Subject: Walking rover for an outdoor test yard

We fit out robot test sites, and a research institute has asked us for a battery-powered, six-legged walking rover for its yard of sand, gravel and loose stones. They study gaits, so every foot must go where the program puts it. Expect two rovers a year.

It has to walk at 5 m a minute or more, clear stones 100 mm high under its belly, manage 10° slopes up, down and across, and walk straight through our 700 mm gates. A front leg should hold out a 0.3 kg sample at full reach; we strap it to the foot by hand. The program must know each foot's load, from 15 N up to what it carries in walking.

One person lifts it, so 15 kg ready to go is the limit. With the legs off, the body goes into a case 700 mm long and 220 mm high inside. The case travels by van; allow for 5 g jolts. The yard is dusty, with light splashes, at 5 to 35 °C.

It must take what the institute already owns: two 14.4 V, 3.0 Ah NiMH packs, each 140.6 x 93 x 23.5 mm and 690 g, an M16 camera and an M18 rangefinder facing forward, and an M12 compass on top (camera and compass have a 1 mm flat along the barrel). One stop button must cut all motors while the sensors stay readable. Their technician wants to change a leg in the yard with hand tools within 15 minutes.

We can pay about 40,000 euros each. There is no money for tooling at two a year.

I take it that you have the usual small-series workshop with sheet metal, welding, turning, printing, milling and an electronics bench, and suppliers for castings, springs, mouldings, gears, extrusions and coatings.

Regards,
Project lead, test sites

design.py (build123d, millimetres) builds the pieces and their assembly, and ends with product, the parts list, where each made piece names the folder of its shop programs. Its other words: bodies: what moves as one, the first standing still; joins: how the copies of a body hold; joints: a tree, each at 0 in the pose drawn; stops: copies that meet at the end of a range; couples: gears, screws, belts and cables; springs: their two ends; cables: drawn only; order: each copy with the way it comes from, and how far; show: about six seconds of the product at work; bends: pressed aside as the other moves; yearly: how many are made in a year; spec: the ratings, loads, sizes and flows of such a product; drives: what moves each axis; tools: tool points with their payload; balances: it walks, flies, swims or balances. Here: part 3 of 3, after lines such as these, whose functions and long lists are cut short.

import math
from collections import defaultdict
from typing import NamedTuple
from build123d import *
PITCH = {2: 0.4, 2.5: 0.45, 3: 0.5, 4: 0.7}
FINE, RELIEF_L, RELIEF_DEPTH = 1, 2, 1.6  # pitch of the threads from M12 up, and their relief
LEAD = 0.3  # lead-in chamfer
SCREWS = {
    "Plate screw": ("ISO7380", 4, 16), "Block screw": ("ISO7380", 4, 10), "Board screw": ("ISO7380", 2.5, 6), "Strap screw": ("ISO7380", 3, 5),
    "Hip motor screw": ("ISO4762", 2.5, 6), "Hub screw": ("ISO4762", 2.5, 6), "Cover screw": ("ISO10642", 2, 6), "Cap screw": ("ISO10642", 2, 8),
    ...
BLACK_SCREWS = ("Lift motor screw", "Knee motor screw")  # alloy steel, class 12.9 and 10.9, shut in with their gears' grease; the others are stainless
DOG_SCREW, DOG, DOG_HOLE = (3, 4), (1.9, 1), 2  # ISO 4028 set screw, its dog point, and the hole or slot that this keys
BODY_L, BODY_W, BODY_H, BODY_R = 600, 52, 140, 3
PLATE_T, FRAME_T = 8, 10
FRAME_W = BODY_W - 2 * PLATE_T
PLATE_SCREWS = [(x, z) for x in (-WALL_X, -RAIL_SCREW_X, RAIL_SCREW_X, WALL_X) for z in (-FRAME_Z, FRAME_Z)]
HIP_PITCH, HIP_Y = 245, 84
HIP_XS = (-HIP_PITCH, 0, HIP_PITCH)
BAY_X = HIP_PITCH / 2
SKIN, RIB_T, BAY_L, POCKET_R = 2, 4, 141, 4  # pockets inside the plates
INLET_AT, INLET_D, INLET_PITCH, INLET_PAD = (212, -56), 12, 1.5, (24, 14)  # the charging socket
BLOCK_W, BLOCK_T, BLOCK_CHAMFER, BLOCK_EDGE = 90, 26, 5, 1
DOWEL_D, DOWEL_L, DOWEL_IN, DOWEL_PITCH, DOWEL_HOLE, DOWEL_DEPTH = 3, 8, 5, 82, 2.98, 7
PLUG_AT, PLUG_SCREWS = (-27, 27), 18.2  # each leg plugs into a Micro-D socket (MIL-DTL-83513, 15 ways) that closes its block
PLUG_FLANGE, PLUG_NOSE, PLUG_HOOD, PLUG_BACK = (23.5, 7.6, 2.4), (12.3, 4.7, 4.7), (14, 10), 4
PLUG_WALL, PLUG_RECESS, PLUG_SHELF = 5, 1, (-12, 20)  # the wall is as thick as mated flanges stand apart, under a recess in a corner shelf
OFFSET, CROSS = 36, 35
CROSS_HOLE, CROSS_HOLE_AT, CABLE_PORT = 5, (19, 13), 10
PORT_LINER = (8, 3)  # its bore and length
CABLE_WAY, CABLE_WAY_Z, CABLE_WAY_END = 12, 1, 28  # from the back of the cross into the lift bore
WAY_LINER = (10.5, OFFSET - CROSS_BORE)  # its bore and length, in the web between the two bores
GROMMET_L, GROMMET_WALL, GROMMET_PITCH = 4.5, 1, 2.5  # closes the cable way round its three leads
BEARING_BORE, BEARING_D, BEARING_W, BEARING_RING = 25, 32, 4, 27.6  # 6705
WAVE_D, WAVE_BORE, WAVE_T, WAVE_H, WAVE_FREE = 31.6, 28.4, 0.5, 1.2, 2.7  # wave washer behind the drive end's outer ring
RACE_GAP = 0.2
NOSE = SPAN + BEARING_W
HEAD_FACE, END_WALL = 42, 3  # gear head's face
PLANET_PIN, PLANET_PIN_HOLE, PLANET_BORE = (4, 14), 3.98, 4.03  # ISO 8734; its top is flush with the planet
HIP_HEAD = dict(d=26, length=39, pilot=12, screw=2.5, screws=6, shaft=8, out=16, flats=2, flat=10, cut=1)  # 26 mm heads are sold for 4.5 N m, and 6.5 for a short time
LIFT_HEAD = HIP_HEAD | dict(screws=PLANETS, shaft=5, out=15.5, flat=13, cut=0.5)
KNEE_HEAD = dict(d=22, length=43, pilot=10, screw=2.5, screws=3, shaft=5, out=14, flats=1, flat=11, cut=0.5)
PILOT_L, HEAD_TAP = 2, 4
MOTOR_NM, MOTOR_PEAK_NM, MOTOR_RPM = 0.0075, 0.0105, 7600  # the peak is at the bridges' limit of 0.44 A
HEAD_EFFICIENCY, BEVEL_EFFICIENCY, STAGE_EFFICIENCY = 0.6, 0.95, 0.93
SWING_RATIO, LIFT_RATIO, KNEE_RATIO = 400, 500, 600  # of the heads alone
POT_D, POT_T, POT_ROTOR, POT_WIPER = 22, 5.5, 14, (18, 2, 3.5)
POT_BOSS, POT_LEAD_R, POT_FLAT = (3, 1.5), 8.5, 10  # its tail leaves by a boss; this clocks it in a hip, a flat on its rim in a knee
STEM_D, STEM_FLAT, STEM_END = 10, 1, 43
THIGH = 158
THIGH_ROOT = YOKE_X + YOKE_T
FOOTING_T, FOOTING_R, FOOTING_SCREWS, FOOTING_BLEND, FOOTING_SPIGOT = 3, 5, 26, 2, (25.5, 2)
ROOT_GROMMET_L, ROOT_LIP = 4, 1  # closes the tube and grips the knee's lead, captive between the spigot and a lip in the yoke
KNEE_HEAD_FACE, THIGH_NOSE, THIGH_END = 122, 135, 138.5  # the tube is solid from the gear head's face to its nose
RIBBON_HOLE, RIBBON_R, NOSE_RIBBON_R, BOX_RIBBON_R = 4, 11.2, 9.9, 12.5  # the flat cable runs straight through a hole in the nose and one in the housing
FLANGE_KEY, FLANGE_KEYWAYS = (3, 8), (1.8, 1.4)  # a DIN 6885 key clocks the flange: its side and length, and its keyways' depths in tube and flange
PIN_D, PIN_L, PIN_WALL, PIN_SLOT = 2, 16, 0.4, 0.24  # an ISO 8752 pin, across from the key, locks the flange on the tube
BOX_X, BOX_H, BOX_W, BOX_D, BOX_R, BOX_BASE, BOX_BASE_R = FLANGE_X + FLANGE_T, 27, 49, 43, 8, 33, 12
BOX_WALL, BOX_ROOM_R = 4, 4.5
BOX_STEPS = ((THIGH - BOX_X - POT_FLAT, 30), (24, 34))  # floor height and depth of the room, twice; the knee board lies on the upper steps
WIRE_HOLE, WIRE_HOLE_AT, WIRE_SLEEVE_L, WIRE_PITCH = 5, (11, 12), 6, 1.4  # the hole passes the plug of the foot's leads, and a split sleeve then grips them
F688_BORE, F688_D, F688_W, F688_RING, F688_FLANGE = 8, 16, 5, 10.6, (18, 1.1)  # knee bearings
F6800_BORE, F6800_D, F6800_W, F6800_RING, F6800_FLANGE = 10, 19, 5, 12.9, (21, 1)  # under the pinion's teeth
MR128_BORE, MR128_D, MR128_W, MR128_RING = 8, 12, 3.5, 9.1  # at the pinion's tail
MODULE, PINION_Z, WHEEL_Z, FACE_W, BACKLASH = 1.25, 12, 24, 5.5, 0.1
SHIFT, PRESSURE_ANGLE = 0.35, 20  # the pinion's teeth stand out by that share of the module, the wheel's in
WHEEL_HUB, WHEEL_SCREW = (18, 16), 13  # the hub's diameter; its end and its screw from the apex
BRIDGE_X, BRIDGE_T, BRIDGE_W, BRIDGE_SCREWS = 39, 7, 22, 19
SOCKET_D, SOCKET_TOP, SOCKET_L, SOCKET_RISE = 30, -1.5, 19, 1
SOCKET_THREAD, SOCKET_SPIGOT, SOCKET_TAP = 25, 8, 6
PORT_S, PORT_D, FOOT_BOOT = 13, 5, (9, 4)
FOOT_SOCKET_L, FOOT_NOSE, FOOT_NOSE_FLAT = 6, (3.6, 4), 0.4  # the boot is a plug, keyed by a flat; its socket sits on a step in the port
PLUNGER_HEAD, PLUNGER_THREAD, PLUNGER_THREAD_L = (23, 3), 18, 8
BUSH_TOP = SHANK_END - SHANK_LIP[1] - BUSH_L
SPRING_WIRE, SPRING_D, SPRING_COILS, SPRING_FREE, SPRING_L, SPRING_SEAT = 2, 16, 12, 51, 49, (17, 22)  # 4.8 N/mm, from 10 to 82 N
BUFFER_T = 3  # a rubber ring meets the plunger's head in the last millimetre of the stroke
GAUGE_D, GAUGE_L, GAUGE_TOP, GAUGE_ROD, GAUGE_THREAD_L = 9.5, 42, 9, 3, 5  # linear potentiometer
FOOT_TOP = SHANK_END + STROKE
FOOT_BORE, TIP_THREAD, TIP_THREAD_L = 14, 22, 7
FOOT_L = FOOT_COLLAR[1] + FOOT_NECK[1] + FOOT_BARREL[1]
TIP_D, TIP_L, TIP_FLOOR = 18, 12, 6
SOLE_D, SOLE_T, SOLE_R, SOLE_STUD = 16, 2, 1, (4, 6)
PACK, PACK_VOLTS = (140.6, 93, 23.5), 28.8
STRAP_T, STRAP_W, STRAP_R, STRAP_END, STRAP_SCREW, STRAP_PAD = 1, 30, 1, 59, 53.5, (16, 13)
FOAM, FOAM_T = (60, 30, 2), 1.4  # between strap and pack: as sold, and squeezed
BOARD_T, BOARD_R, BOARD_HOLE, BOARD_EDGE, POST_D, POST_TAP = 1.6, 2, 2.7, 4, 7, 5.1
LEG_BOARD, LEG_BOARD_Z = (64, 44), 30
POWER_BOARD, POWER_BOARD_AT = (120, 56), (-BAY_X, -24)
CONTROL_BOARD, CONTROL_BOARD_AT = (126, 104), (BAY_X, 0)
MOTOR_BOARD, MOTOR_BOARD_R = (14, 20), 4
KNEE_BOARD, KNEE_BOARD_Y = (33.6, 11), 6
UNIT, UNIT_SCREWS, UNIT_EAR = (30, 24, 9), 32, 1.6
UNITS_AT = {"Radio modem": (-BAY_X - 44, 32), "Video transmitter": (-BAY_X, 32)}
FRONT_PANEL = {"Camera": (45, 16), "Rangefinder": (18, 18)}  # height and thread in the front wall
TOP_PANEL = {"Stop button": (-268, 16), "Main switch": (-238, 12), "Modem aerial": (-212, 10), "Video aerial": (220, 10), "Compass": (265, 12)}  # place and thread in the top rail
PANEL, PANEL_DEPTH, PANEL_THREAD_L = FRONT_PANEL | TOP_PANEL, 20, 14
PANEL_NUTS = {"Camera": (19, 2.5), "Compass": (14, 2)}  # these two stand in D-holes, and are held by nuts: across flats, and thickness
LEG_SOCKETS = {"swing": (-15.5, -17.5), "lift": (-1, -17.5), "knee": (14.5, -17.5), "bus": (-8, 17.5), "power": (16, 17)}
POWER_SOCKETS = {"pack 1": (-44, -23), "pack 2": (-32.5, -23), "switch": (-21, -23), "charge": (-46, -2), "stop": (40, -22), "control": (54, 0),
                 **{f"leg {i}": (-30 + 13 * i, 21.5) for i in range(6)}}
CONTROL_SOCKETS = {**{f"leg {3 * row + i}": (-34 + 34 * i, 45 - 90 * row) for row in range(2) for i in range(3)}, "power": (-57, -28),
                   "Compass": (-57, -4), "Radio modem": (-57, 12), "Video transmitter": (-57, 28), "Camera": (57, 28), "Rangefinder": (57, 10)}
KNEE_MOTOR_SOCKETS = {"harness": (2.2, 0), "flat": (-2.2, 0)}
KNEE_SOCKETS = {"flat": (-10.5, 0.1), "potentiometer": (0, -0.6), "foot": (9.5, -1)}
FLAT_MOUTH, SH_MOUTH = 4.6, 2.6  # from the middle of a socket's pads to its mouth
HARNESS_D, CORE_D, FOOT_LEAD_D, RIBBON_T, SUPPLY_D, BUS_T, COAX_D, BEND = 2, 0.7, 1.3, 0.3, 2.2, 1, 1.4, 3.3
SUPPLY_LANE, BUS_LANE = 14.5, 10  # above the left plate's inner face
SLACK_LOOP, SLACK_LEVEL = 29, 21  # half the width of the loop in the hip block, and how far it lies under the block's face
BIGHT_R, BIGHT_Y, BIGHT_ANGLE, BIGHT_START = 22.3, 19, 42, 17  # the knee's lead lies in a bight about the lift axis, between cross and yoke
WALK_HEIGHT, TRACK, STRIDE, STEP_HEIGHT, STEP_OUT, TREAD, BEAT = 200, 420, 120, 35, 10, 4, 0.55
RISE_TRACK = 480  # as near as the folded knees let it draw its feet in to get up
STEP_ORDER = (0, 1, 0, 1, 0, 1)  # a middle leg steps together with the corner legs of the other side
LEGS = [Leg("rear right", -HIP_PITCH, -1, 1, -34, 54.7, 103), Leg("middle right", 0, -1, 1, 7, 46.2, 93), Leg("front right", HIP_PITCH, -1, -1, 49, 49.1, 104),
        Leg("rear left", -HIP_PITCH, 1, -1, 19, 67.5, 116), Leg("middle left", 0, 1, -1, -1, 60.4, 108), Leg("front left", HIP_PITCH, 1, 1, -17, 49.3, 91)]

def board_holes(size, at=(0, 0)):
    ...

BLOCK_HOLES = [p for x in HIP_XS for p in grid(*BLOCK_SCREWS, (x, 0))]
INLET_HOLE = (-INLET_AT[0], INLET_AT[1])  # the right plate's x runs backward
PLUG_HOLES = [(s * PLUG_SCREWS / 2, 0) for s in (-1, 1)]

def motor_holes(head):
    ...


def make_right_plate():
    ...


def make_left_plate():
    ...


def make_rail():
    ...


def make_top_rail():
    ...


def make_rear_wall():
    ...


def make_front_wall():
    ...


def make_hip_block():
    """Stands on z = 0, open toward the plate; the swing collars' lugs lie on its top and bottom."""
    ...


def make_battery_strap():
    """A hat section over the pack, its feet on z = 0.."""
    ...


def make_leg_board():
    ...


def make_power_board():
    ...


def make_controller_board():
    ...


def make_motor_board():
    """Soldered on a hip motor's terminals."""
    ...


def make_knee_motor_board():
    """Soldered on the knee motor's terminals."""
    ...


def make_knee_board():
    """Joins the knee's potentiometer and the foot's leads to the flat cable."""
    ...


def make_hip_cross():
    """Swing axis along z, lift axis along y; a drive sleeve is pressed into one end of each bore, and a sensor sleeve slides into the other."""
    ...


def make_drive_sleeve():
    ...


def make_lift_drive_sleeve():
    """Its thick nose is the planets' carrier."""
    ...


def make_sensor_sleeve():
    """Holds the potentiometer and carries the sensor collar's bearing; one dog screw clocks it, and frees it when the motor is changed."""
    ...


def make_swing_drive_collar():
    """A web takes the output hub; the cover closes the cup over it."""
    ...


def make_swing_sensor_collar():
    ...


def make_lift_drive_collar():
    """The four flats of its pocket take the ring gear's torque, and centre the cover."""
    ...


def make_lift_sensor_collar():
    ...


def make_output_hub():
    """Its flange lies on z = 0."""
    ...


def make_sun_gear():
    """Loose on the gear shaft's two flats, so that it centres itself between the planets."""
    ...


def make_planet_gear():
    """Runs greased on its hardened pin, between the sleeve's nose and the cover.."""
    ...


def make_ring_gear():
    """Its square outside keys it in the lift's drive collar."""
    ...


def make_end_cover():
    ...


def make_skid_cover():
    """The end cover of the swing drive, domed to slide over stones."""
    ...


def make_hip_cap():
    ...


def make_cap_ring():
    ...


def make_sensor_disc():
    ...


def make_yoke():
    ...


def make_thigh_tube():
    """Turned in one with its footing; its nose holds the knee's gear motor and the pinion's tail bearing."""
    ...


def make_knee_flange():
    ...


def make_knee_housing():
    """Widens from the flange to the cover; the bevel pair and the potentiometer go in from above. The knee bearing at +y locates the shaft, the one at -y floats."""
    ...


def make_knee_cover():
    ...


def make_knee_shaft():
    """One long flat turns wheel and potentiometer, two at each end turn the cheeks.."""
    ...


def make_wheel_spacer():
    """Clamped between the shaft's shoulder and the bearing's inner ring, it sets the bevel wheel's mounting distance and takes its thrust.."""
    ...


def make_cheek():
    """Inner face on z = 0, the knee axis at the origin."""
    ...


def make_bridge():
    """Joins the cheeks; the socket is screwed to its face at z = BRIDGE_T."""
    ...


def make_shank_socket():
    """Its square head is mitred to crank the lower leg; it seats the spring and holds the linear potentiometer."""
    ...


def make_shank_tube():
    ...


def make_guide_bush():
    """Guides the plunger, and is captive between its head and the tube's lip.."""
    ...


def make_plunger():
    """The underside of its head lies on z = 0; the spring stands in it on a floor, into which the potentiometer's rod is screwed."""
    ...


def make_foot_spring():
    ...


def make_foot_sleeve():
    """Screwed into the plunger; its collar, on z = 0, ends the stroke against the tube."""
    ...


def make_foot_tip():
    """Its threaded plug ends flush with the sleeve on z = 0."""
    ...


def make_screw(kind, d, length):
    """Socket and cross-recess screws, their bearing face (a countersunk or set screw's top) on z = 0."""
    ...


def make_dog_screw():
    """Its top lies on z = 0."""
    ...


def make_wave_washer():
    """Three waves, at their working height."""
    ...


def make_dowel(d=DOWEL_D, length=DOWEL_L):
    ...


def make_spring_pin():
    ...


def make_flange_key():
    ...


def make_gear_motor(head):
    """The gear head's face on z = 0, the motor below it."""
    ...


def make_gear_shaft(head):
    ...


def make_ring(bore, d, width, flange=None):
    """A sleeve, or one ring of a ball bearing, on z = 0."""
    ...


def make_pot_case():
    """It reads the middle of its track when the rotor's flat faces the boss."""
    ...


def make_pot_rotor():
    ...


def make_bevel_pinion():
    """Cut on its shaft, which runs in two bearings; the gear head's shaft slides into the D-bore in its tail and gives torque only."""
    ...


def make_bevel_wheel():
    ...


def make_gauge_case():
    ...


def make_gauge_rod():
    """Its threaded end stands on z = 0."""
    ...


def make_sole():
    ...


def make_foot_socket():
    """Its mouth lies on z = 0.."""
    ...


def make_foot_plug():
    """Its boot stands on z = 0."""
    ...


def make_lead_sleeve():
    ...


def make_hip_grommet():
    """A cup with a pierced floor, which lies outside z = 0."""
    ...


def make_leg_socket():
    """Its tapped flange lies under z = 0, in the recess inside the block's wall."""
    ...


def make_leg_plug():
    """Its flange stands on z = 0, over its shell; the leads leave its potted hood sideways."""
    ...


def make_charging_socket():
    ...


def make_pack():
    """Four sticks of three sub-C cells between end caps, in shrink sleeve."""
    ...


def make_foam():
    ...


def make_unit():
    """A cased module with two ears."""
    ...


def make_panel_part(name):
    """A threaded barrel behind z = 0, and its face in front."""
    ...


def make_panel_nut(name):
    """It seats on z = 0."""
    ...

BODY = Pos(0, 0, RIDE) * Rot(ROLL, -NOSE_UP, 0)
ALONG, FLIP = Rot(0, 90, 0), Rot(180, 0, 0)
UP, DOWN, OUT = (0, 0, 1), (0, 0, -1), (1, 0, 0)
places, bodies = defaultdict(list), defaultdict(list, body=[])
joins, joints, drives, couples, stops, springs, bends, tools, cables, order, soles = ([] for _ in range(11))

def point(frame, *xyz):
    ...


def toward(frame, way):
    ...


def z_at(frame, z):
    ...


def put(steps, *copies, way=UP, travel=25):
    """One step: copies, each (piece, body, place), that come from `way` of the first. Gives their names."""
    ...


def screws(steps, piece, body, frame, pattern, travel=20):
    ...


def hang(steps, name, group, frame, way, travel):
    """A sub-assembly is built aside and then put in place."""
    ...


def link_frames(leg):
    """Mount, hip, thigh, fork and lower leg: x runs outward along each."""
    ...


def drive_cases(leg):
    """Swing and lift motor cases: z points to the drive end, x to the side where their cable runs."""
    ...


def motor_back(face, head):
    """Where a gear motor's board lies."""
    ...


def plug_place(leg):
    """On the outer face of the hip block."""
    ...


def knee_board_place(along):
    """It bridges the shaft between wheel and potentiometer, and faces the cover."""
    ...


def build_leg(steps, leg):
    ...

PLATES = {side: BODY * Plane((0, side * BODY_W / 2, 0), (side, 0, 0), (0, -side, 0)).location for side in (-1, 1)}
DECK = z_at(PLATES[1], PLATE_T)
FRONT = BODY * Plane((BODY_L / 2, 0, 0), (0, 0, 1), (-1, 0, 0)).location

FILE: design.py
LEG_BOARDS = [DECK * Pos(leg.x, leg.side * LEG_BOARD_Z) * Rot(0, 0, 90 - 90 * leg.side) for leg in LEGS]


def build_plate(steps, side):
    plate = PLATES[side]
    put(steps, ("Left plate" if side > 0 else "Right plate", "body", plate))
    for x in HIP_XS:
        at, group = plate * Pos(x, 0) * FLIP, []
        block = put(group, ("Hip block", "body", at))
        joins.extend([pin, block, "press"] for pin in put(group, *[("Dowel", "body", at * Pos(0, s * DOWEL_PITCH / 2, DOWEL_IN - DOWEL_L)) for s in (-1, 1)], way=DOWN))
        joins.append([put(group, ("Leg socket", "body", at * Pos(*PLUG_AT, BLOCK_T - PLUG_WALL)), way=DOWN, travel=35), block, "glue"])  # bedded in sealant
        hang(steps, block.lower().replace("-", " "), group, at, UP, 15)
    screws(steps, "Block screw", "body", z_at(plate, SKIN), BLOCK_HOLES)


def build_panel(steps, wall, panel, face):
    """A piece of the frame gets its fittings and their nuts on the bench; `face` is its outside."""
    group = []
    put(group, (wall, "body", face * FLIP))
    for piece, (x, _) in panel.items():
        put(group, (piece, "body", face * Pos(x, 0)), travel=30)
        if piece in PANEL_NUTS:
            put(group, (f"{piece} nut", "body", face * Pos(x, 0, -FRAME_T) * FLIP))
    hang(steps, wall.lower(), group, face, UP, 25)


def build_body(steps):
    build_plate(steps, 1)
    for piece, size, at in [*(("Leg board", LEG_BOARD, at) for at in LEG_BOARDS), ("Power board", POWER_BOARD, DECK * Pos(POWER_BOARD_AT)), ("Controller board", CONTROL_BOARD, DECK * Pos(CONTROL_BOARD_AT))]:
        put(steps, (piece, "body", at))
        screws(steps, "Board screw", "body", z_at(at, BOARD_T), board_holes(size))
    for piece, at in UNITS_AT.items():
        put(steps, (piece, "body", DECK * Pos(at)))
        screws(steps, "Board screw", "body", DECK * Pos(*at, UNIT_EAR), [(0, -UNIT_SCREWS / 2), (0, UNIT_SCREWS / 2)])
    put(steps, ("Rail", "body", BODY * Pos(0, 0, -BODY_H / 2)), way=DOWN)
    build_panel(steps, "Top rail", TOP_PANEL, z_at(BODY, BODY_H / 2))
    put(steps, ("Rear wall", "body", BODY * Plane((-BODY_L / 2, 0, 0), (0, 0, 1), (1, 0, 0)).location), way=DOWN)
    build_panel(steps, "Front wall", FRONT_PANEL, FRONT * FLIP)
    screws(steps, "Plate screw", "body", PLATES[1] * FLIP, PLATE_SCREWS)
    group = []  # the right side is plugged in while it lies open beside the left; its leads are long enough for that
    build_plate(group, -1)
    put(group, ("Charging socket", "body", PLATES[-1] * Pos(INLET_HOLE) * FLIP))
    for x in (-BAY_X, BAY_X):
        pack = put(group, ("Battery pack", "body", PLATES[-1] * Pos(x, 0, SKIN)))
        strap = PLATES[-1] * Pos(x, 0, PLATE_T) * Rot(0, 0, 90)
        joins.append([put(group, ("Foam pad", "body", z_at(strap, SKIN + PACK[2] - PLATE_T))), pack, "glue"])
        put(group, ("Battery strap", "body", strap))
        screws(group, "Strap screw", "body", z_at(strap, STRAP_T), [(-STRAP_SCREW, 0), (STRAP_SCREW, 0)], travel=25)
    hang(steps, "right side", group, PLATES[-1], DOWN, 40)
    screws(steps, "Plate screw", "body", PLATES[-1] * FLIP, PLATE_SCREWS)


main_steps = []
build_body(main_steps)
for each in LEGS:
    build_leg(main_steps, each)
order += main_steps


# Cables: a station is [body, place, direction]


def stations(body, frame, *rows):
    return [[body, point(frame, *place), toward(frame, Vector(way).normalized())] for place, way in rows]


def rounded(body, frame, radius, *corners):
    """Stations along straight runs joined by bends."""
    p = [Vector(c) for c in corners]
    ways = [(b - a).normalized() for a, b in zip(p, p[1:])]
    rows = [(p[0], ways[0])]
    for corner, before, after in zip(p[1:], ways, ways[1:]):
        cut = radius * math.tan(math.radians(before.get_angle(after)) / 2)
        rows += [(corner - before * cut, before), (corner + after * cut, after)]
    return stations(body, frame, *rows, (p[-1], ways[-1]))


def cable(d, colour, *parts):
    cables.append({"d": d, "finish": f"{colour} rubber", "through": [s for part in parts for s in part]})


def socket(at, xy):
    """A board's socket, in the coordinates of the left plate's inner face."""
    return tuple((DECK.inverse() * at * Pos(*xy, BOARD_T)).position)


def jumper(d, colour, a, b, height, via=()):
    cable(d, colour, rounded("body", DECK, BEND * d, a, *[(*p[:2], height) for p in (a, *via, b)], b))


def leg_cables(leg, leg_board):
    mount, at_hip, at_thigh, at_fork, at_shank = link_frames(leg)
    hip, thigh, shank = (f"{leg.name} {link}" for link in ("hip", "thigh", "lower leg"))
    h, bend, along = leg.hand, BEND * HARNESS_D, at_thigh * ALONG
    face, plug_y, plug_z = point(mount.inverse() * plug_place(leg))
    seen_from_mount = lambda frame, *corners: [point(mount.inverse() * frame, *corner) for corner in corners]
    mouth, low, high = MOTOR_BOARD[0] / 2 - 0.5, BOARD_T + 1, BOARD_T + 1.5  # of the sockets on the small boards

    # From the leg board through the plate's window, and round a loop of spare length in the block to the leg's socket
    for k, axis in enumerate(("swing", "lift", "knee"), -1):
        x, up, _ = end = socket(leg_board, LEG_SOCKETS[axis])
        lane, over = (x + leg.x) / 2, 2 * bend + BOARD_T  # a left leg's leads turn back between the two boards
        inside = seen_from_mount(DECK, end, *([(x, up, over), (lane, -4, over)] if leg.side > 0 else [(x, up, FRAME_W - PLATE_T), (lane, -4, FRAME_W)]))
        level, y, z = face - SLACK_LEVEL - k * (HARNESS_D + LEAD), *inside[-1][1:]
        loop = [(y, z), (y, SLACK_LOOP), (-SLACK_LOOP, SLACK_LOOP), (-SLACK_LOOP, plug_z), (plug_y + 3 * k, plug_z)]
        cable(HARNESS_D, "black", rounded("body", mount, bend, *inside, *[(level, *p) for p in loop], (face - PLUG_WALL - PLUG_FLANGE[2] - PLUG_BACK, *loop[-1])))

    def from_plug(k, side):
        """Down out of the plug, up behind the upright tube in a bight that follows the swing, and through the grommet into the cross."""
        x, z, foot = face + PLUG_HOOD[1] / 2 - k * (HARNESS_D + LEAD), CABLE_WAY_Z + k * GROMMET_PITCH, plug_z - PLUG_FLANGE[1] / 2
        corners = [(x, plug_y, foot), (x, plug_y, foot - bend - 1), (x, -5, foot - bend - 1), *seen_from_mount(at_hip, (x - 1, 0, z), (-CROSS / 2, 0, z))]
        return [*rounded("body", mount, bend, *corners)[:5], *rounded(hip, mount, bend, *corners)[5:], *stations(hip, at_hip, ((-11.8, 4.1 * side, z), (0.32, 0.95 * side, 0)))]

    def past_swing_motor(k):
        z = CABLE_WAY_Z + k * GROMMET_PITCH
        return [*from_plug(k, h), *stations(hip, at_hip, ((0, 12.6 * h, z), OUT), ((11, 6 * h, z), (0.5, -0.87 * h, 0)), ((17.1, 2.6 * h, z), OUT))]

    def to_motor_board(case):
        """Along the motor inside the sensor sleeve. The potentiometer's tail is long enough to be plugged in before that goes on."""
        at = motor_back(z_at(case, HEAD_FACE), HIP_HEAD)
        cable(RIBBON_T, "grey", stations(hip, case * FLIP, ((0, -POT_LEAD_R * h, NOSE - POT_T - POT_BOSS[1]), DOWN)),
              stations(hip, at, ((5, -7 * h, 8), (1, 0.6 * h, 0)), ((POT_LEAD_R, 0, 8), (0, h, 0)), ((0, POT_LEAD_R * h, 8), (-1, 0, 0)), ((-10, 2 * h, 5.5), (-0.2, -0.6 * h, -0.8)), ((-mouth, 0, low), OUT)))
        return stations(hip, at, ((mouth + 6, 0, high - 6), UP), ((mouth, 0, high), (-1, 0, 0)))

    swing_case, lift_case = drive_cases(leg)
    cable(HARNESS_D, "black", from_plug(1, -h), stations(hip, at_hip, ((-5.4, -11.3 * h, 5.8), (0.66, -0.32 * h, 0.68)), ((-2.2, -12.3 * h, 13), (0.1, 0, 1))), to_motor_board(swing_case))
    cable(HARNESS_D, "black", past_swing_motor(0), stations(hip, at_hip, ((23.5, 9 * h, 1), (0, h, 0))), to_motor_board(lift_case))

    # The knee's lead leaves the cross by its port, lies in a bight at its side, and runs through the grommet straight to its socket
    at, axis = motor_back(z_at(along, KNEE_HEAD_FACE), KNEE_HEAD), at_hip * Pos(OFFSET, 0, 0)
    about = lambda angle, r=BIGHT_R, y=0: point(Rot(0, -angle, 0), r, y, 0)
    sides = [about((BIGHT_START + leg.lift + s * BIGHT_ANGLE) / 2, y=-h * BIGHT_Y) for s in (-1, 1)]
    corners = [(11.3, 0, -6), about(BIGHT_START, BIGHT_R + 1), *sides, about(leg.lift), about(leg.lift, THIGH_ROOT - FOOTING_SPIGOT[1])]
    cable(HARNESS_D, "black", past_swing_motor(-1),
          stations(hip, at_hip, ((24.3, 2.4 * h, -5.5), (0.42, -0.05 * h, -0.9)), ((OFFSET, h, -12.9), (1, -0.07 * h, 0))),
          rounded(hip, axis, bend, *corners)[:3], rounded(thigh, axis, bend, *corners)[3:], stations(thigh, at, ((*KNEE_MOTOR_SOCKETS["harness"], BOARD_T), DOWN)))

    # A flat cable, 2.5 wide, passes the knee motor, runs straight through nose and housing, and turns over the knee board's edge; the potentiometer's tail turns over the other edge
    junction = along.inverse() * knee_board_place(along)
    start = point(along.inverse() * at, KNEE_MOTOR_SOCKETS["flat"][0] - FLAT_MOUTH, 0, low)
    x, y, z = end = point(junction * Pos(KNEE_SOCKETS["flat"]), 0, -FLAT_MOUTH, low)
    cable(RIBBON_T, "grey", rounded(thigh, along, 2, start, (-RIBBON_R, 0, start[2]), (-RIBBON_R, 0, BOX_X + BOX_STEPS[0][0]), (x, y - 3, THIGH), (x, y - 3, z), end))
    x, y, z = end = point(junction * Pos(KNEE_SOCKETS["potentiometer"]), 0, FLAT_MOUTH, low)
    boss = BOX_W / 2 - BOX_WALL - POT_T - POT_BOSS[1]
    cable(RIBBON_T, "grey", rounded(thigh, along, 1.5, (-POT_LEAD_R, boss, THIGH), (-POT_LEAD_R, boss - 3, THIGH), (-5, boss, THIGH + 5), (x, boss, z - 3), (x, boss, z), end))

    # The foot's leads lie in a loop behind the bridge: 150 mm from housing to plug, of which the knee needs 128 at -90 degrees
    for colour, e in (("#e8683c", WIRE_PITCH / 2), ("#7a62b8", -WIRE_PITCH / 2)):
        x, _, z = plug = point(junction * Pos(KNEE_SOCKETS["foot"]), -e, SH_MOUTH, high)
        y, hole, behind, edge = WIRE_HOLE_AT[0] + e, BOX_X + WIRE_HOLE_AT[1], BRIDGE_X - BRIDGE_T - e, KNEE_BOARD_Y + KNEE_BOARD[1] / 2 + 2.4
        outlet = (BOX_STEPS[0][1] / 2 + WIRE_SLEEVE_L - 1, y, hole)
        u, _, v = start = point(at_fork.inverse() * along, *outlet)
        level = v + (behind - u) * math.tan(math.radians(leg.knee - 90))
        under = min(level - 11, -14)
        cable(FOOT_LEAD_D, colour, rounded(thigh, along, BEND * FOOT_LEAD_D, plug, (x, edge, z), (x, edge, THIGH + 4), (x, y, hole), outlet),
              rounded(shank, at_fork, BEND * FOOT_LEAD_D, start, (behind, y, level), (behind, 25, level), (behind, 25, under), (behind, -4, under), (behind, -4, 12))[1:],
              stations(shank, at_fork, ((37, 6, 24 + e), (0.6, 0.8, 0.1))),
              stations(shank, at_shank, ((3, 20 + e, 16 + e), (0.45, 0.45, -0.75)), ((11, 26 + e, 4), (0.4, -0.2, -0.9)), ((PORT_S + e, SOCKET_D / 2 + FOOT_BOOT[1], 0), (0, -1, 0))))
        cable(CORE_D, colour, stations(shank, at_shank, *(((PORT_S + e, r, 0), (0, -1, 0)) for r in (SOCKET_D / 2 - FOOT_SOCKET_L, GAUGE_D / 2))))


def body_cables():
    power = {name: socket(DECK * Pos(POWER_BOARD_AT), xy) for name, xy in POWER_SOCKETS.items()}
    control = {name: socket(DECK * Pos(CONTROL_BOARD_AT), xy) for name, xy in CONTROL_SOCKETS.items()}
    for leg, at in zip(LEGS, LEG_BOARDS):
        k = HIP_XS.index(leg.x) + (3 if leg.side < 0 else 0)
        jumper(SUPPLY_D, "red", power[f"leg {k}"], socket(at, LEG_SOCKETS["power"]), SUPPLY_LANE)
        past_plugs = [(x, INLET_AT[1]) for x in (BAY_X / 2, -BAY_X - POWER_BOARD[0] / 2)] * (leg.name == "rear right")
        jumper(BUS_T, "grey", control[f"leg {k}"], socket(at, LEG_SOCKETS["bus"]), BUS_LANE + k % 3, past_plugs)
    jumper(SUPPLY_D, "yellow", power["control"], control["power"], SUPPLY_LANE)
    for name, (x, y) in UNITS_AT.items():
        cable(BUS_T, "grey", rounded("body", DECK, BEND * BUS_T, (x, y, UNIT[2]), (x, y, SUPPLY_LANE), (*control[name][:2], SUPPLY_LANE), control[name]))
    middle = FRAME_W + PLATE_T - SKIN - PACK[2] / 2
    for name, side in (("pack 1", -1), ("pack 2", 1)):
        for colour, pin in (("red", 2), ("black", -2)):
            x, y, z = power[name]
            start, lane = side * (BAY_X - PACK[0] / 2), -36 + 3 * side + pin
            cable(SUPPLY_D, colour, rounded("body", DECK, BEND * SUPPLY_D, (start, lane, middle), (-42, lane, middle), (-42, lane, SUPPLY_LANE),
                                            (x + pin + 12, lane, SUPPLY_LANE), (x + pin, y, SUPPLY_LANE), (x + pin, y, z)))
    pair = lambda name, pitch: [(power[name][0] + s * pitch / 2, *power[name][1:]) for s in (-1, 1)]
    for colour, k, end in zip(("red", "black"), (-1, 1), pair("charge", 2.5)):
        x, y = INLET_AT[0], INLET_AT[1] + k * SUPPLY_D / 2
        cable(SUPPLY_D, colour, rounded("body", DECK, BEND * SUPPLY_D, (x, y, FRAME_W), (x, y, SUPPLY_LANE), (end[0], y, SUPPLY_LANE), (*end[:2], SUPPLY_LANE), end))
    for name, (y, _) in FRONT_PANEL.items():
        cable(SUPPLY_D, "black", rounded("body", DECK, BEND * SUPPLY_D, (BODY_L / 2 - PANEL_DEPTH, y, FRAME_W / 2), (HIP_PITCH - 20, y, FRAME_W / 2),
                                         (HIP_PITCH - 40, y, SUPPLY_LANE), (*control[name][:2], SUPPLY_LANE), control[name]))
    coax = lambda name: [(UNITS_AT[name][0] - UNIT[0] / 4, UNITS_AT[name][1], UNIT[2])]
    for name, d, colour, ends in (("Stop button", SUPPLY_D, "red", pair("stop", 2.5)), ("Main switch", SUPPLY_D, "red", pair("switch", 4)), ("Compass", COAX_D, "grey", [control["Compass"]]),
                                  ("Modem aerial", COAX_D, "black", coax("Radio modem")), ("Video aerial", COAX_D, "black", coax("Video transmitter"))):
        for k, end in enumerate(ends):
            x, y = TOP_PANEL[name][0] + 3 * k, BODY_H / 2 - PANEL_DEPTH
            cable(d, colour, rounded("body", DECK, BEND * d, (x, y, FRAME_W / 2), (x, y - 14, SUPPLY_LANE), (*end[:2], SUPPLY_LANE), end))


# Supply rails; whatever the packs feed is rated for 40 V or more, as they reach 38.4 V on charge
#   Packs    2 x 14.4 V NiMH in series, 28.8 V, 10 A fuse; 1 mm2 leads to the power board, and from there to the main switch and back
#   Charger  through its own 3 A fuse and a diode, so that the socket's pins are dead and a reversed charger does no harm
#   Motors   28.8 V, 8 A at most, through the relay; the stop button and the controller's watchdog are in its coil circuit;
#            a 2 A fuse and a three-core 0.5 mm2 lead take 1.3 A to each leg board; PWM is held to 24 V
#   Logic    28.8 V from ahead of the relay, 1 A fuse: the relay's coil, the 5 V converter, and by the third core each leg board's regulator,
#            so that angles, foot loads and the packs' voltage are read while the motors are off
#   5 V      converter on the power board, 1 A: controller, camera, rangefinder, compass, radio modem, video transmitter
#   3.3 V    regulator on the controller board, 0.5 A, for its logic; one on each leg board, 10 mA, for the converter and potentiometers
# Each leg: a 12-way ribbon from the controller board carries PWM and readings; the leg's plug has 12 ways in use, 3 A each
#   Swing, lift   H-bridge with shunt on the leg board, limited to 0.44 A; a 5-core lead each to the motor board, into which the potentiometer's tail is plugged
#   Knee, foot    the third H-bridge; a 6-core lead to the knee motor board, a 4-way flat cable on to the knee board, which takes the potentiometer's tail and the foot's two leads
#   Flat ways     alike in every socket: 1 foot, 2 +3.3 V, 3 angle, 4 ground; the flat cable has its contacts on opposite sides (type B), and so joins pin 1 to pin 1
# Each radio has a coaxial lead to its aerial. There are no brakes and no fans.
body_cables()
for each, its_board in zip(LEGS, LEG_BOARDS):
    leg_cables(each, its_board)




def footing(leg, ahead, track, height, tread):
    """The leg's moves that put its sole that far ahead of its hip, on that track, and that far under the body's middle."""
    mount, _, _, fork, shank = link_frames(leg)
    x, y, z = (mount.inverse() * BODY * Pos(leg.x + ahead, leg.side * track / 2, -height)).position
    sole = (fork.inverse() * shank * Pos(FOOT_TOP + FOOT_L + TIP_L + SOLE_T - tread, 0, 0)).position
    out = math.hypot(x, y) - OFFSET
    bend = math.acos((out**2 + z**2 - THIGH**2 - sole.length**2) / (2 * THIGH * sole.length))
    angles = {"swing": math.atan2(y, x), "lift": math.atan2(z, out) + math.atan2(sole.length * math.sin(bend), THIGH + sole.length * math.cos(bend)), "knee": bend + math.atan2(sole.Z, sole.X)}
    return {f"{leg.name} {axis}": round(math.degrees(a) - getattr(leg, axis), 1) for axis, a in angles.items()} | {f"{leg.name} foot": tread}


def beat(count, height=WALK_HEIGHT, tread=TREAD):
    """Two tripods step in turn: one is in the air for two beats of four, and pushes for two. Its first step brings it onto the walking track."""
    move = {}
    for leg, turn in zip(LEGS, STEP_ORDER):
        phase = (count - 2 * turn) % 4
        ahead, track = STRIDE * (-0.5, 0, 0.5, 0)[phase], TRACK if count > 2 * turn else RISE_TRACK
        move |= footing(leg, ahead, track + 2 * STEP_OUT, height - STEP_HEIGHT, 0) if phase == 1 else footing(leg, ahead, track, height, tread)
    return {"move": move, "seconds": BEAT}


tuck = beat(0, BODY_H / 2, 0) | {"seconds": 0.9}
reach = {"front right foot": 0, "front right lift": -10, "front right knee": -55, "front right swing": -15}
show = [tuck, beat(0) | {"seconds": 2}, *map(beat, range(1, 5)), {"move": reach, "seconds": 1.4}, tuck | {"seconds": 2.1}, {"move": dict.fromkeys(tuck["move"], 0), "seconds": 0.9}]


def copies(name, piece):
    return [place * piece for place in places[name]]


if __name__ == "__main__":
    assembly = Compound(children=[
        *copies("Left plate", make_left_plate()),  # Left plate
        *copies("Right plate", make_right_plate()),  # Right plate
        *copies("Rail", make_rail()),  # Rail
        *copies("Top rail", make_top_rail()),  # Top rail
        *copies("Rear wall", make_rear_wall()),  # Rear wall
        *copies("Front wall", make_front_wall()),  # Front wall
        *copies("Hip block", make_hip_block()),  # Hip block
        *copies("Battery strap", make_battery_strap()),  # Battery strap
        *copies("Leg board", make_leg_board()),  # Leg board
        *copies("Power board", make_power_board()),  # Power board
        *copies("Controller board", make_controller_board()),  # Controller board
        *copies("Motor board", make_motor_board()),  # Motor board
        *copies("Knee motor board", make_knee_motor_board()),  # Knee motor board
        *copies("Knee board", make_knee_board()),  # Knee board
        *copies("Hip cross", make_hip_cross()),  # Hip cross
        *copies("Drive sleeve", make_drive_sleeve()),  # Drive sleeve
        *copies("Sensor sleeve", make_sensor_sleeve()),  # Sensor sleeve
        *copies("Swing drive collar", make_swing_drive_collar()),  # Swing drive collar
        *copies("Swing sensor collar", make_swing_sensor_collar()),  # Swing sensor collar
        *copies("Lift drive collar", make_lift_drive_collar()),  # Lift drive collar
        *copies("Lift sensor collar", make_lift_sensor_collar()),  # Lift sensor collar
        *copies("Output hub", make_output_hub()),  # Output hub
        *copies("End cover", make_end_cover()),  # End cover
        *copies("Skid cover", make_skid_cover()),  # Skid cover
        *copies("Hip cap", make_hip_cap()),  # Hip cap
        *copies("Cap ring", make_cap_ring()),  # Cap ring
        *copies("Sensor disc", make_sensor_disc()),  # Sensor disc
        *copies("Yoke", make_yoke()),  # Yoke
        *copies("Thigh tube", make_thigh_tube()),  # Thigh tube
        *copies("Knee flange", make_knee_flange()),  # Knee flange
        *copies("Knee housing", make_knee_housing()),  # Knee housing
        *copies("Knee cover", make_knee_cover()),  # Knee cover
        *copies("Knee shaft", make_knee_shaft()),  # Knee shaft
        *copies("Wheel spacer", make_wheel_spacer()),  # Wheel spacer
        *copies("Cheek", make_cheek()),  # Cheek
        *copies("Bridge", make_bridge()),  # Bridge
        *copies("Shank socket", make_shank_socket()),  # Shank socket
        *copies("Shank tube", make_shank_tube()),  # Shank tube
        *copies("Guide bush", make_guide_bush()),  # Guide bush
        *copies("Plunger", make_plunger()),  # Plunger
        *copies("Foot spring", make_foot_spring()),  # Foot spring
        *copies("Foot sleeve", make_foot_sleeve()),  # Foot sleeve
        *copies("Foot tip", make_foot_tip()),  # Foot tip
        *copies("Lift drive sleeve", make_lift_drive_sleeve()),  # Lift drive sleeve
        *copies("Sun gear", make_sun_gear()),  # Sun gear
        *copies("Planet gear", make_planet_gear()),  # Planet gear
        *copies("Ring gear", make_ring_gear()),  # Ring gear
        *copies("Swing gear motor", make_gear_motor(HIP_HEAD)),  # Swing gear motor
        *copies("Swing gear shaft", make_gear_shaft(HIP_HEAD)),  # Swing gear shaft
        *copies("Lift gear motor", make_gear_motor(LIFT_HEAD)),  # Lift gear motor
        *copies("Lift gear shaft", make_gear_shaft(LIFT_HEAD)),  # Lift gear shaft
        *copies("Knee gear motor", make_gear_motor(KNEE_HEAD)),  # Knee gear motor
        *copies("Knee gear shaft", make_gear_shaft(KNEE_HEAD)),  # Knee gear shaft
        *copies("Bevel pinion", make_bevel_pinion()),  # Bevel pinion
        *copies("Bevel wheel", make_bevel_wheel()),  # Bevel wheel
        *copies("Hip bearing inner", make_ring(BEARING_BORE, BEARING_RING, BEARING_W)),  # Hip bearing inner
        *copies("Hip bearing outer", make_ring(BEARING_RING + RACE_GAP, BEARING_D, BEARING_W)),  # Hip bearing outer
        *copies("Wave washer", make_wave_washer()),  # Wave washer
        *copies("Knee bearing inner", make_ring(F688_BORE, F688_RING, F688_W)),  # Knee bearing inner
        *copies("Knee bearing outer", make_ring(F688_RING + RACE_GAP, F688_D, F688_W, F688_FLANGE)),  # Knee bearing outer
        *copies("Pinion bearing inner", make_ring(F6800_BORE, F6800_RING, F6800_W)),  # Pinion bearing inner
        *copies("Pinion bearing outer", make_ring(F6800_RING + RACE_GAP, F6800_D, F6800_W, F6800_FLANGE)),  # Pinion bearing outer
        *copies("Tail bearing inner", make_ring(MR128_BORE, MR128_RING, MR128_W)),  # Tail bearing inner
        *copies("Tail bearing outer", make_ring(MR128_RING + RACE_GAP, MR128_D, MR128_W)),  # Tail bearing outer
        *copies("Potentiometer", make_pot_case()),  # Potentiometer
        *copies("Potentiometer rotor", make_pot_rotor()),  # Potentiometer rotor
        *copies("Linear potentiometer", make_gauge_case()),  # Linear potentiometer
        *copies("Linear potentiometer rod", make_gauge_rod()),  # Linear potentiometer rod
        *copies("Sole", make_sole()),  # Sole
        *copies("Foot socket", make_foot_socket()),  # Foot socket
        *copies("Foot plug", make_foot_plug()),  # Foot plug
        *copies("Lead sleeve", make_lead_sleeve()),  # Lead sleeve
        *copies("Thigh grommet", make_ring(HARNESS_D, FOOTING_SPIGOT[0], ROOT_GROMMET_L)),  # Thigh grommet
        *copies("Port liner", make_ring(PORT_LINER[0], CABLE_PORT, PORT_LINER[1])),  # Port liner
        *copies("Web liner", make_ring(WAY_LINER[0], CABLE_WAY, WAY_LINER[1])),  # Web liner
        *copies("Hip grommet", make_hip_grommet()),  # Hip grommet
        *copies("Foot buffer", make_ring(SPRING_SEAT[0], PLUNGER_HEAD[0], BUFFER_T)),  # Foot buffer
        *copies("Leg socket", make_leg_socket()),  # Leg socket
        *copies("Leg plug", make_leg_plug()),  # Leg plug
        *copies("Foam pad", make_foam()),  # Foam pad
        *copies("Flange key", make_flange_key()),  # Flange key
        *copies("Spring pin", make_spring_pin()),  # Spring pin
        *copies("Charging socket", make_charging_socket()),  # Charging socket
        *copies("Battery pack", make_pack()),  # Battery pack
        *copies("Dowel", make_dowel()),  # Dowel
        *copies("Planet pin", make_dowel(*PLANET_PIN)),  # Planet pin
        *copies("Radio modem", make_unit()),  # Radio modem
        *copies("Video transmitter", make_unit()),  # Video transmitter
        *copies("Modem aerial", make_panel_part("Modem aerial")),  # Modem aerial
        *copies("Video aerial", make_panel_part("Video aerial")),  # Video aerial
        *copies("Compass", make_panel_part("Compass")),  # Compass
        *copies("Camera", make_panel_part("Camera")),  # Camera
        *copies("Compass nut", make_panel_nut("Compass")),  # Compass nut
        *copies("Camera nut", make_panel_nut("Camera")),  # Camera nut
        *copies("Rangefinder", make_panel_part("Rangefinder")),  # Rangefinder
        *copies("Stop button", make_panel_part("Stop button")),  # Stop button
        *copies("Main switch", make_panel_part("Main switch")),  # Main switch
        *copies("Plate screw", make_screw(*SCREWS["Plate screw"])),  # Plate screw
        *copies("Block screw", make_screw(*SCREWS["Block screw"])),  # Block screw
        *copies("Board screw", make_screw(*SCREWS["Board screw"])),  # Board screw
        *copies("Strap screw", make_screw(*SCREWS["Strap screw"])),  # Strap screw
        *copies("Hip motor screw", make_screw(*SCREWS["Hip motor screw"])),  # Hip motor screw

        *copies("Lift motor screw", make_screw(*SCREWS["Lift motor screw"])),  # Lift motor screw
        *copies("Hub screw", make_screw(*SCREWS["Hub screw"])),  # Hub screw
        *copies("Cover screw", make_screw(*SCREWS["Cover screw"])),  # Cover screw
        *copies("Cap screw", make_screw(*SCREWS["Cap screw"])),  # Cap screw
        *copies("Lug screw", make_screw(*SCREWS["Lug screw"])),  # Lug screw
        *copies("Footing screw", make_screw(*SCREWS["Footing screw"])),  # Footing screw
        *copies("Knee motor screw", make_screw(*SCREWS["Knee motor screw"])),  # Knee motor screw
        *copies("Flange screw", make_screw(*SCREWS["Flange screw"])),  # Flange screw
        *copies("Knee cover screw", make_screw(*SCREWS["Knee cover screw"])),  # Knee cover screw
        *copies("Pivot screw", make_screw(*SCREWS["Pivot screw"])),  # Pivot screw
        *copies("Cheek screw", make_screw(*SCREWS["Cheek screw"])),  # Cheek screw
        *copies("Socket screw", make_screw(*SCREWS["Socket screw"])),  # Socket screw
        *copies("Wheel set screw", make_screw(*SCREWS["Wheel set screw"])),  # Wheel set screw
        *copies("Socket set screw", make_screw(*SCREWS["Socket set screw"])),  # Socket set screw
        *copies("Plug screw", make_screw(*SCREWS["Plug screw"])),  # Plug screw
        *copies("Dog screw", make_dog_screw()),  # Dog screw
    ])


def made(name, material, finish, threads=()):
    return {name: {"folder": name.lower().replace(" ", "_"), "material": material, "finish": finish, **({"threads": list(threads)} if threads else {})}}


def bought(name, sold_as, material, finish, grams, threads=()):
    return {name: {"bought": sold_as, "material": material, "finish": finish, "grams": grams, **({"threads": list(threads)} if threads else {})}}


def thread(male, d, start, end, pitch=FINE):
    return {"male": male, "d": d, "pitch": pitch, "from": list(start), "to": list(end)}


def axial(male, d, z0, z1, pitch=FINE):
    return thread(male, d, (0, 0, z0), (0, 0, z1), pitch)


def gear_motor(axis, head, ratio, grams):
    rated, peak = (torque * ratio * HEAD_EFFICIENCY for torque in (MOTOR_NM, MOTOR_PEAK_NM))
    sold_as = f"planetary gear motor {head['d']} mm, 24 V 6 W, {ratio}:1, hardened steel gears, {rated:.1f} N m, {peak:.1f} N m for a short time"
    holes = [thread(False, head["screw"], (x, y, 0), (x, y, -HEAD_TAP), PITCH[head["screw"]]) for x, y in motor_holes(head)]
    return bought(f"{axis} gear motor", sold_as, "steel", "steel", grams, holes) | bought(f"{axis} gear shaft", sold_as, "stainless steel 420", "steel", 7 if head is HIP_HEAD else 2.7)


def bearing(name, sold_as, inner, outer):
    return bought(f"{name} inner", sold_as, "bearing steel 100Cr6", "steel", inner) | bought(f"{name} outer", sold_as, "bearing steel 100Cr6", "steel", outer)


ALU, HARD_ALU, ACETAL, PTFE, STAINLESS = "aluminium 6061-T6", "aluminium 7075-T6", "acetal (POM)", "PTFE", "stainless steel 303"
CASE_STEEL, TOUGH_STEEL = "case-hardening steel 16MnCr5", "alloy steel 42CrMo4"
SATIN, BLACK = "aluminium", "#14181a plastic"
POT, GAUGE = "hollow-shaft potentiometer 22 mm, 5k linear over 330 degrees, 10 mm D-bore, 4-way flat tail", "linear potentiometer 9.5 mm, 1k, 20 mm stroke"
pieces = {}
for entry in [
    *(made(name, ALU, SATIN) for name in ("Left plate", "Right plate", "Hip block", "Hip cross", "Drive sleeve", "Sensor sleeve", "Swing drive collar", "Swing sensor collar", "Lift drive collar",
                                          "Lift sensor collar", "End cover", "Skid cover", "Cap ring", "Sensor disc", "Thigh tube", "Knee flange", "Knee housing", "Wheel spacer")),
    *(made(name, HARD_ALU, SATIN) for name in ("Yoke", "Cheek", "Bridge")),
    *(made(name, ACETAL, BLACK) for name in ("Rail", "Top rail", "Rear wall", "Front wall", "Hip cap", "Knee cover")),
    *(made(name, STAINLESS, "stainless steel") for name in ("Output hub", "Knee shaft")),
    made("Battery strap", "aluminium 5052-H32", SATIN),
    made("Guide bush", PTFE, "white plastic"),
    made("Shank socket", ALU, SATIN, [axial(True, SOCKET_THREAD, SOCKET_L + RELIEF_L, SOCKET_L + SOCKET_SPIGOT)]),
    made("Shank tube", ALU, SATIN, [axial(False, SOCKET_THREAD, SOCKET_L, SOCKET_L + SOCKET_SPIGOT + 2 * FINE)]),
    made("Plunger", ALU, SATIN, [axial(False, PLUNGER_THREAD, FOOT_TOP - BUSH_TOP, FOOT_TOP - BUSH_TOP - PLUNGER_THREAD_L - 2 * FINE)]),
    made("Foot sleeve", ALU, SATIN, [axial(True, PLUNGER_THREAD, -RELIEF_L, -PLUNGER_THREAD_L), axial(False, TIP_THREAD, FOOT_L, FOOT_L - TIP_THREAD_L - 2 * FINE)]),
    made("Foot tip", ALU, SATIN, [axial(True, TIP_THREAD, 0, -TIP_THREAD_L)]),
    made("Foot spring", "spring steel", "steel"),
    made("Lift drive sleeve", ALU, SATIN),
    *(made(name, CASE_STEEL, "blackened steel") for name in ("Sun gear", "Planet gear")),
    made("Ring gear", TOUGH_STEEL, "blackened steel"),
    *(made(name, "FR4", "green plastic") for name in ("Leg board", "Power board", "Controller board", "Motor board", "Knee motor board", "Knee board")),
    gear_motor("Swing", HIP_HEAD, SWING_RATIO, 142),
    gear_motor("Lift", LIFT_HEAD, LIFT_RATIO, 142),
    gear_motor("Knee", KNEE_HEAD, KNEE_RATIO, 122),
    # The bevel pair comes lapped from a gear cutter, with its shaft and bores to drawing
    bought("Bevel pinion", f"bevel pinion shaft, module {MODULE}, {PINION_Z} teeth, shift {SHIFT}, hardened, {KNEE_HEAD['shaft']} mm D-bore", CASE_STEEL, "blackened steel", 14),
    bought("Bevel wheel", f"bevel gear, module {MODULE}, {WHEEL_Z} teeth, shift {-SHIFT}, hardened, 10 mm D-bore", CASE_STEEL, "blackened steel", 24,
           [thread(False, 4, (WHEEL_HUB[0] / 2, 0, -WHEEL_SCREW), (STEM_D / 2 - STEM_FLAT, 0, -WHEEL_SCREW), PITCH[4])]),
    bearing("Hip bearing", "thin section ball bearing 6705-2RS, 25 x 32 x 4", 3, 4),
    bearing("Knee bearing", "flanged ball bearing F688-2RS, 8 x 16 x 5", 1.5, 3),
    bearing("Pinion bearing", "flanged ball bearing F6800-ZZ, 10 x 19 x 5", 2, 4),
    bearing("Tail bearing", "miniature ball bearing MR128-ZZ, 8 x 12 x 3.5", 0.3, 0.8),
    {"Wave washer": {"bought": f"wave spring washer {WAVE_D} x {WAVE_BORE} x {WAVE_T}, free height {WAVE_FREE}, 50 N at {WAVE_H}", "material": "spring steel", "finish": "bright steel", "grams": 0.6, "flexible": True}},
    bought("Potentiometer", POT, "PBT-GF30", "blue plastic", 3),
    bought("Potentiometer rotor", POT, "PBT-GF30", "white plastic", 1),
    bought("Linear potentiometer", GAUGE, ALU, "blue paint", 8),
    bought("Linear potentiometer rod", GAUGE, STAINLESS, "steel", 2, [axial(True, GAUGE_ROD, 0, -GAUGE_THREAD_L, PITCH[GAUGE_ROD])]),
    bought("Sole", "rubber pad 16 x 2 with M4 stud", "rubber NR", "black rubber", 1.5, [axial(True, SOLE_STUD[0], 0, -SOLE_STUD[1], PITCH[SOLE_STUD[0]])]),
    bought("Foot socket", "miniature round socket, 2 poles, keyed, for a 5 mm hole", "PBT-GF30", "black plastic", 0.2),
    bought("Foot plug", "miniature round plug, 2 poles, keyed, with moulded boot and two leads", "silicone", "#d8402a rubber", 0.4),
    bought("Lead sleeve", "rubber grommet sleeve 5 x 6, split, for two 1.3 mm leads", "silicone", "black rubber", 0.1),
    bought("Thigh grommet", f"rubber sealing insert {FOOTING_SPIGOT[0]} x {ROOT_GROMMET_L}, split, gripping a {HARNESS_D} mm cable", "silicone", "black rubber", 2.3),
    bought("Hip grommet", "rubber membrane grommet for a 12 mm hole, split, for three 2 mm cables", "silicone", "black rubber", 0.3),
    bought("Foot buffer", f"rubber buffer ring {PLUNGER_HEAD[0]} x {SPRING_SEAT[0]} x {BUFFER_T}, 50 Shore A", "rubber NBR", "black rubber", 0.7),
    bought("Leg socket", "Micro-D panel socket MIL-DTL-83513, 15 ways, 3 A, potted, with tapped flange", ALU, "steel", 3, [thread(False, 2, (x, y, 0), (x, y, -PLUG_FLANGE[2]), PITCH[2]) for x, y in PLUG_HOLES]),
    bought("Leg plug", "Micro-D cable plug MIL-DTL-83513, 15 ways, 3 A, with potted hood", ALU, "black paint", 3),
    bought("Dog screw", "set screw with dog point ISO 4028 M{} x {}".format(*DOG_SCREW), "stainless steel 304", "stainless steel", 0.15, [axial(True, DOG_SCREW[0], 0, DOG[1] - DOG_SCREW[1], PITCH[DOG_SCREW[0]])]),
    bought("Port liner", "rubber grommet sleeve 10 x 8 x 3", "silicone", "black rubber", 0.1),
    bought("Web liner", "rubber grommet sleeve 12 x 10.5 x 6", "silicone", "black rubber", 0.1),
    bought("Foam pad", "self-adhesive foam pad {} x {} x {}".format(*FOAM), "EPDM foam", "black rubber", 0.6),
    bought("Flange key", "parallel key DIN 6885 AB {0} x {0} x {1}".format(*FLANGE_KEY), "steel C45", "bright steel", 0.5),
    bought("Spring pin", f"slotted spring pin ISO 8752 {PIN_D} x {PIN_L}, heavy duty, 2.82 kN", "spring steel", "oiled spring steel", 0.24),
    bought("Charging socket", "panel socket M12 x 1.5, 2 poles, 50 V 4 A", "PA6", "#c9cdbf plastic", 6, [axial(True, INLET_D, 0, -PLATE_T, INLET_PITCH)]),
    {"Dowel": {"bought": f"ISO2338 {DOWEL_D}x{DOWEL_L}"}},
    bought("Planet pin", "hardened dowel pin {} m6 x {}, steel, ISO 8734".format(*PLANET_PIN), "hardened steel, 60 HRC", "ground steel", 1.4),
    bought("Battery pack", "NiMH battery pack 14.4 V 3.0 Ah, 12 sub-C cells, with thermal cut-out", "steel", "#2d6a3e plastic", 690),
    bought("Radio modem", "radio data modem 5 V 0.5 W", "zinc", "steel", 18),
    bought("Video transmitter", "video transmitter 5 V 0.5 W", "zinc", "steel", 18),
    *(bought(name, sold_as, material, finish, grams, [axial(True, PANEL[name][1], 0, -PANEL_THREAD_L)]) for name, sold_as, material, finish, grams in (
        ("Camera", "CCD bullet camera M16 with a flat, 5 V 0.6 W, 0.005 lux", ALU, "black paint", 18),
        ("Rangefinder", "ultrasonic range sensor M18, 5 V 0.1 W, 800 mm", "PBT-GF30", "grey plastic", 14),
        ("Stop button", "emergency stop button 16 mm, twist release, 1 NC, 60 V DC 1 A", "PA6", "red plastic", 16),
        ("Main switch", "toggle switch M12, on-off, 48 V DC 15 A", "brass C360", "chrome", 18),
        ("Modem aerial", "stub aerial 868 MHz, bulkhead M10", "PA6", "black plastic", 9),
        ("Video aerial", "stub aerial 2.4 GHz, bulkhead M10", "PA6", "black plastic", 7),
        ("Compass", "compass head with pitch and roll inclinometers, on a stem M12 with a flat, 5 V 0.2 W", "ABS", "black plastic", 14))),
    *(bought(f"{name} nut", "thin panel nut M{}x{}, hexagon {}, {} thick, brass".format(PANEL[name][1], FINE, *PANEL_NUTS[name]), "brass", "nickel", grams,
             [axial(False, PANEL[name][1], 0, PANEL_NUTS[name][1])]) for name, grams in (("Camera", 2.6), ("Compass", 1.1))),
    {name: {"bought": f"{kind} M{d}x{length}", "finish": "blackened steel" if name in BLACK_SCREWS else "stainless steel"} for name, (kind, d, length) in SCREWS.items()},
]:
    pieces |= entry

product = {
    "name": "Six-legged walking rover",
    "yearly": 2,
    "pieces": pieces,
    "bodies": bodies,
    "joins": joins,
    "joints": joints,
    "drives": drives,
    "couples": couples,
    "stops": stops,
    "springs": springs,
    "bends": bends,
    "tools": tools,
    "balances": True,
    "cables": cables,
    "order": order,
    "show": show,
    "spec": {"grams": 11500, "volts": PACK_VOLTS, "loads": [{"on": soles[1], "newtons": 75, "way": list(UP)}, *({"joint": d["joint"], "newton_metres": d["peak"]} for d in drives[3:6])]},
}
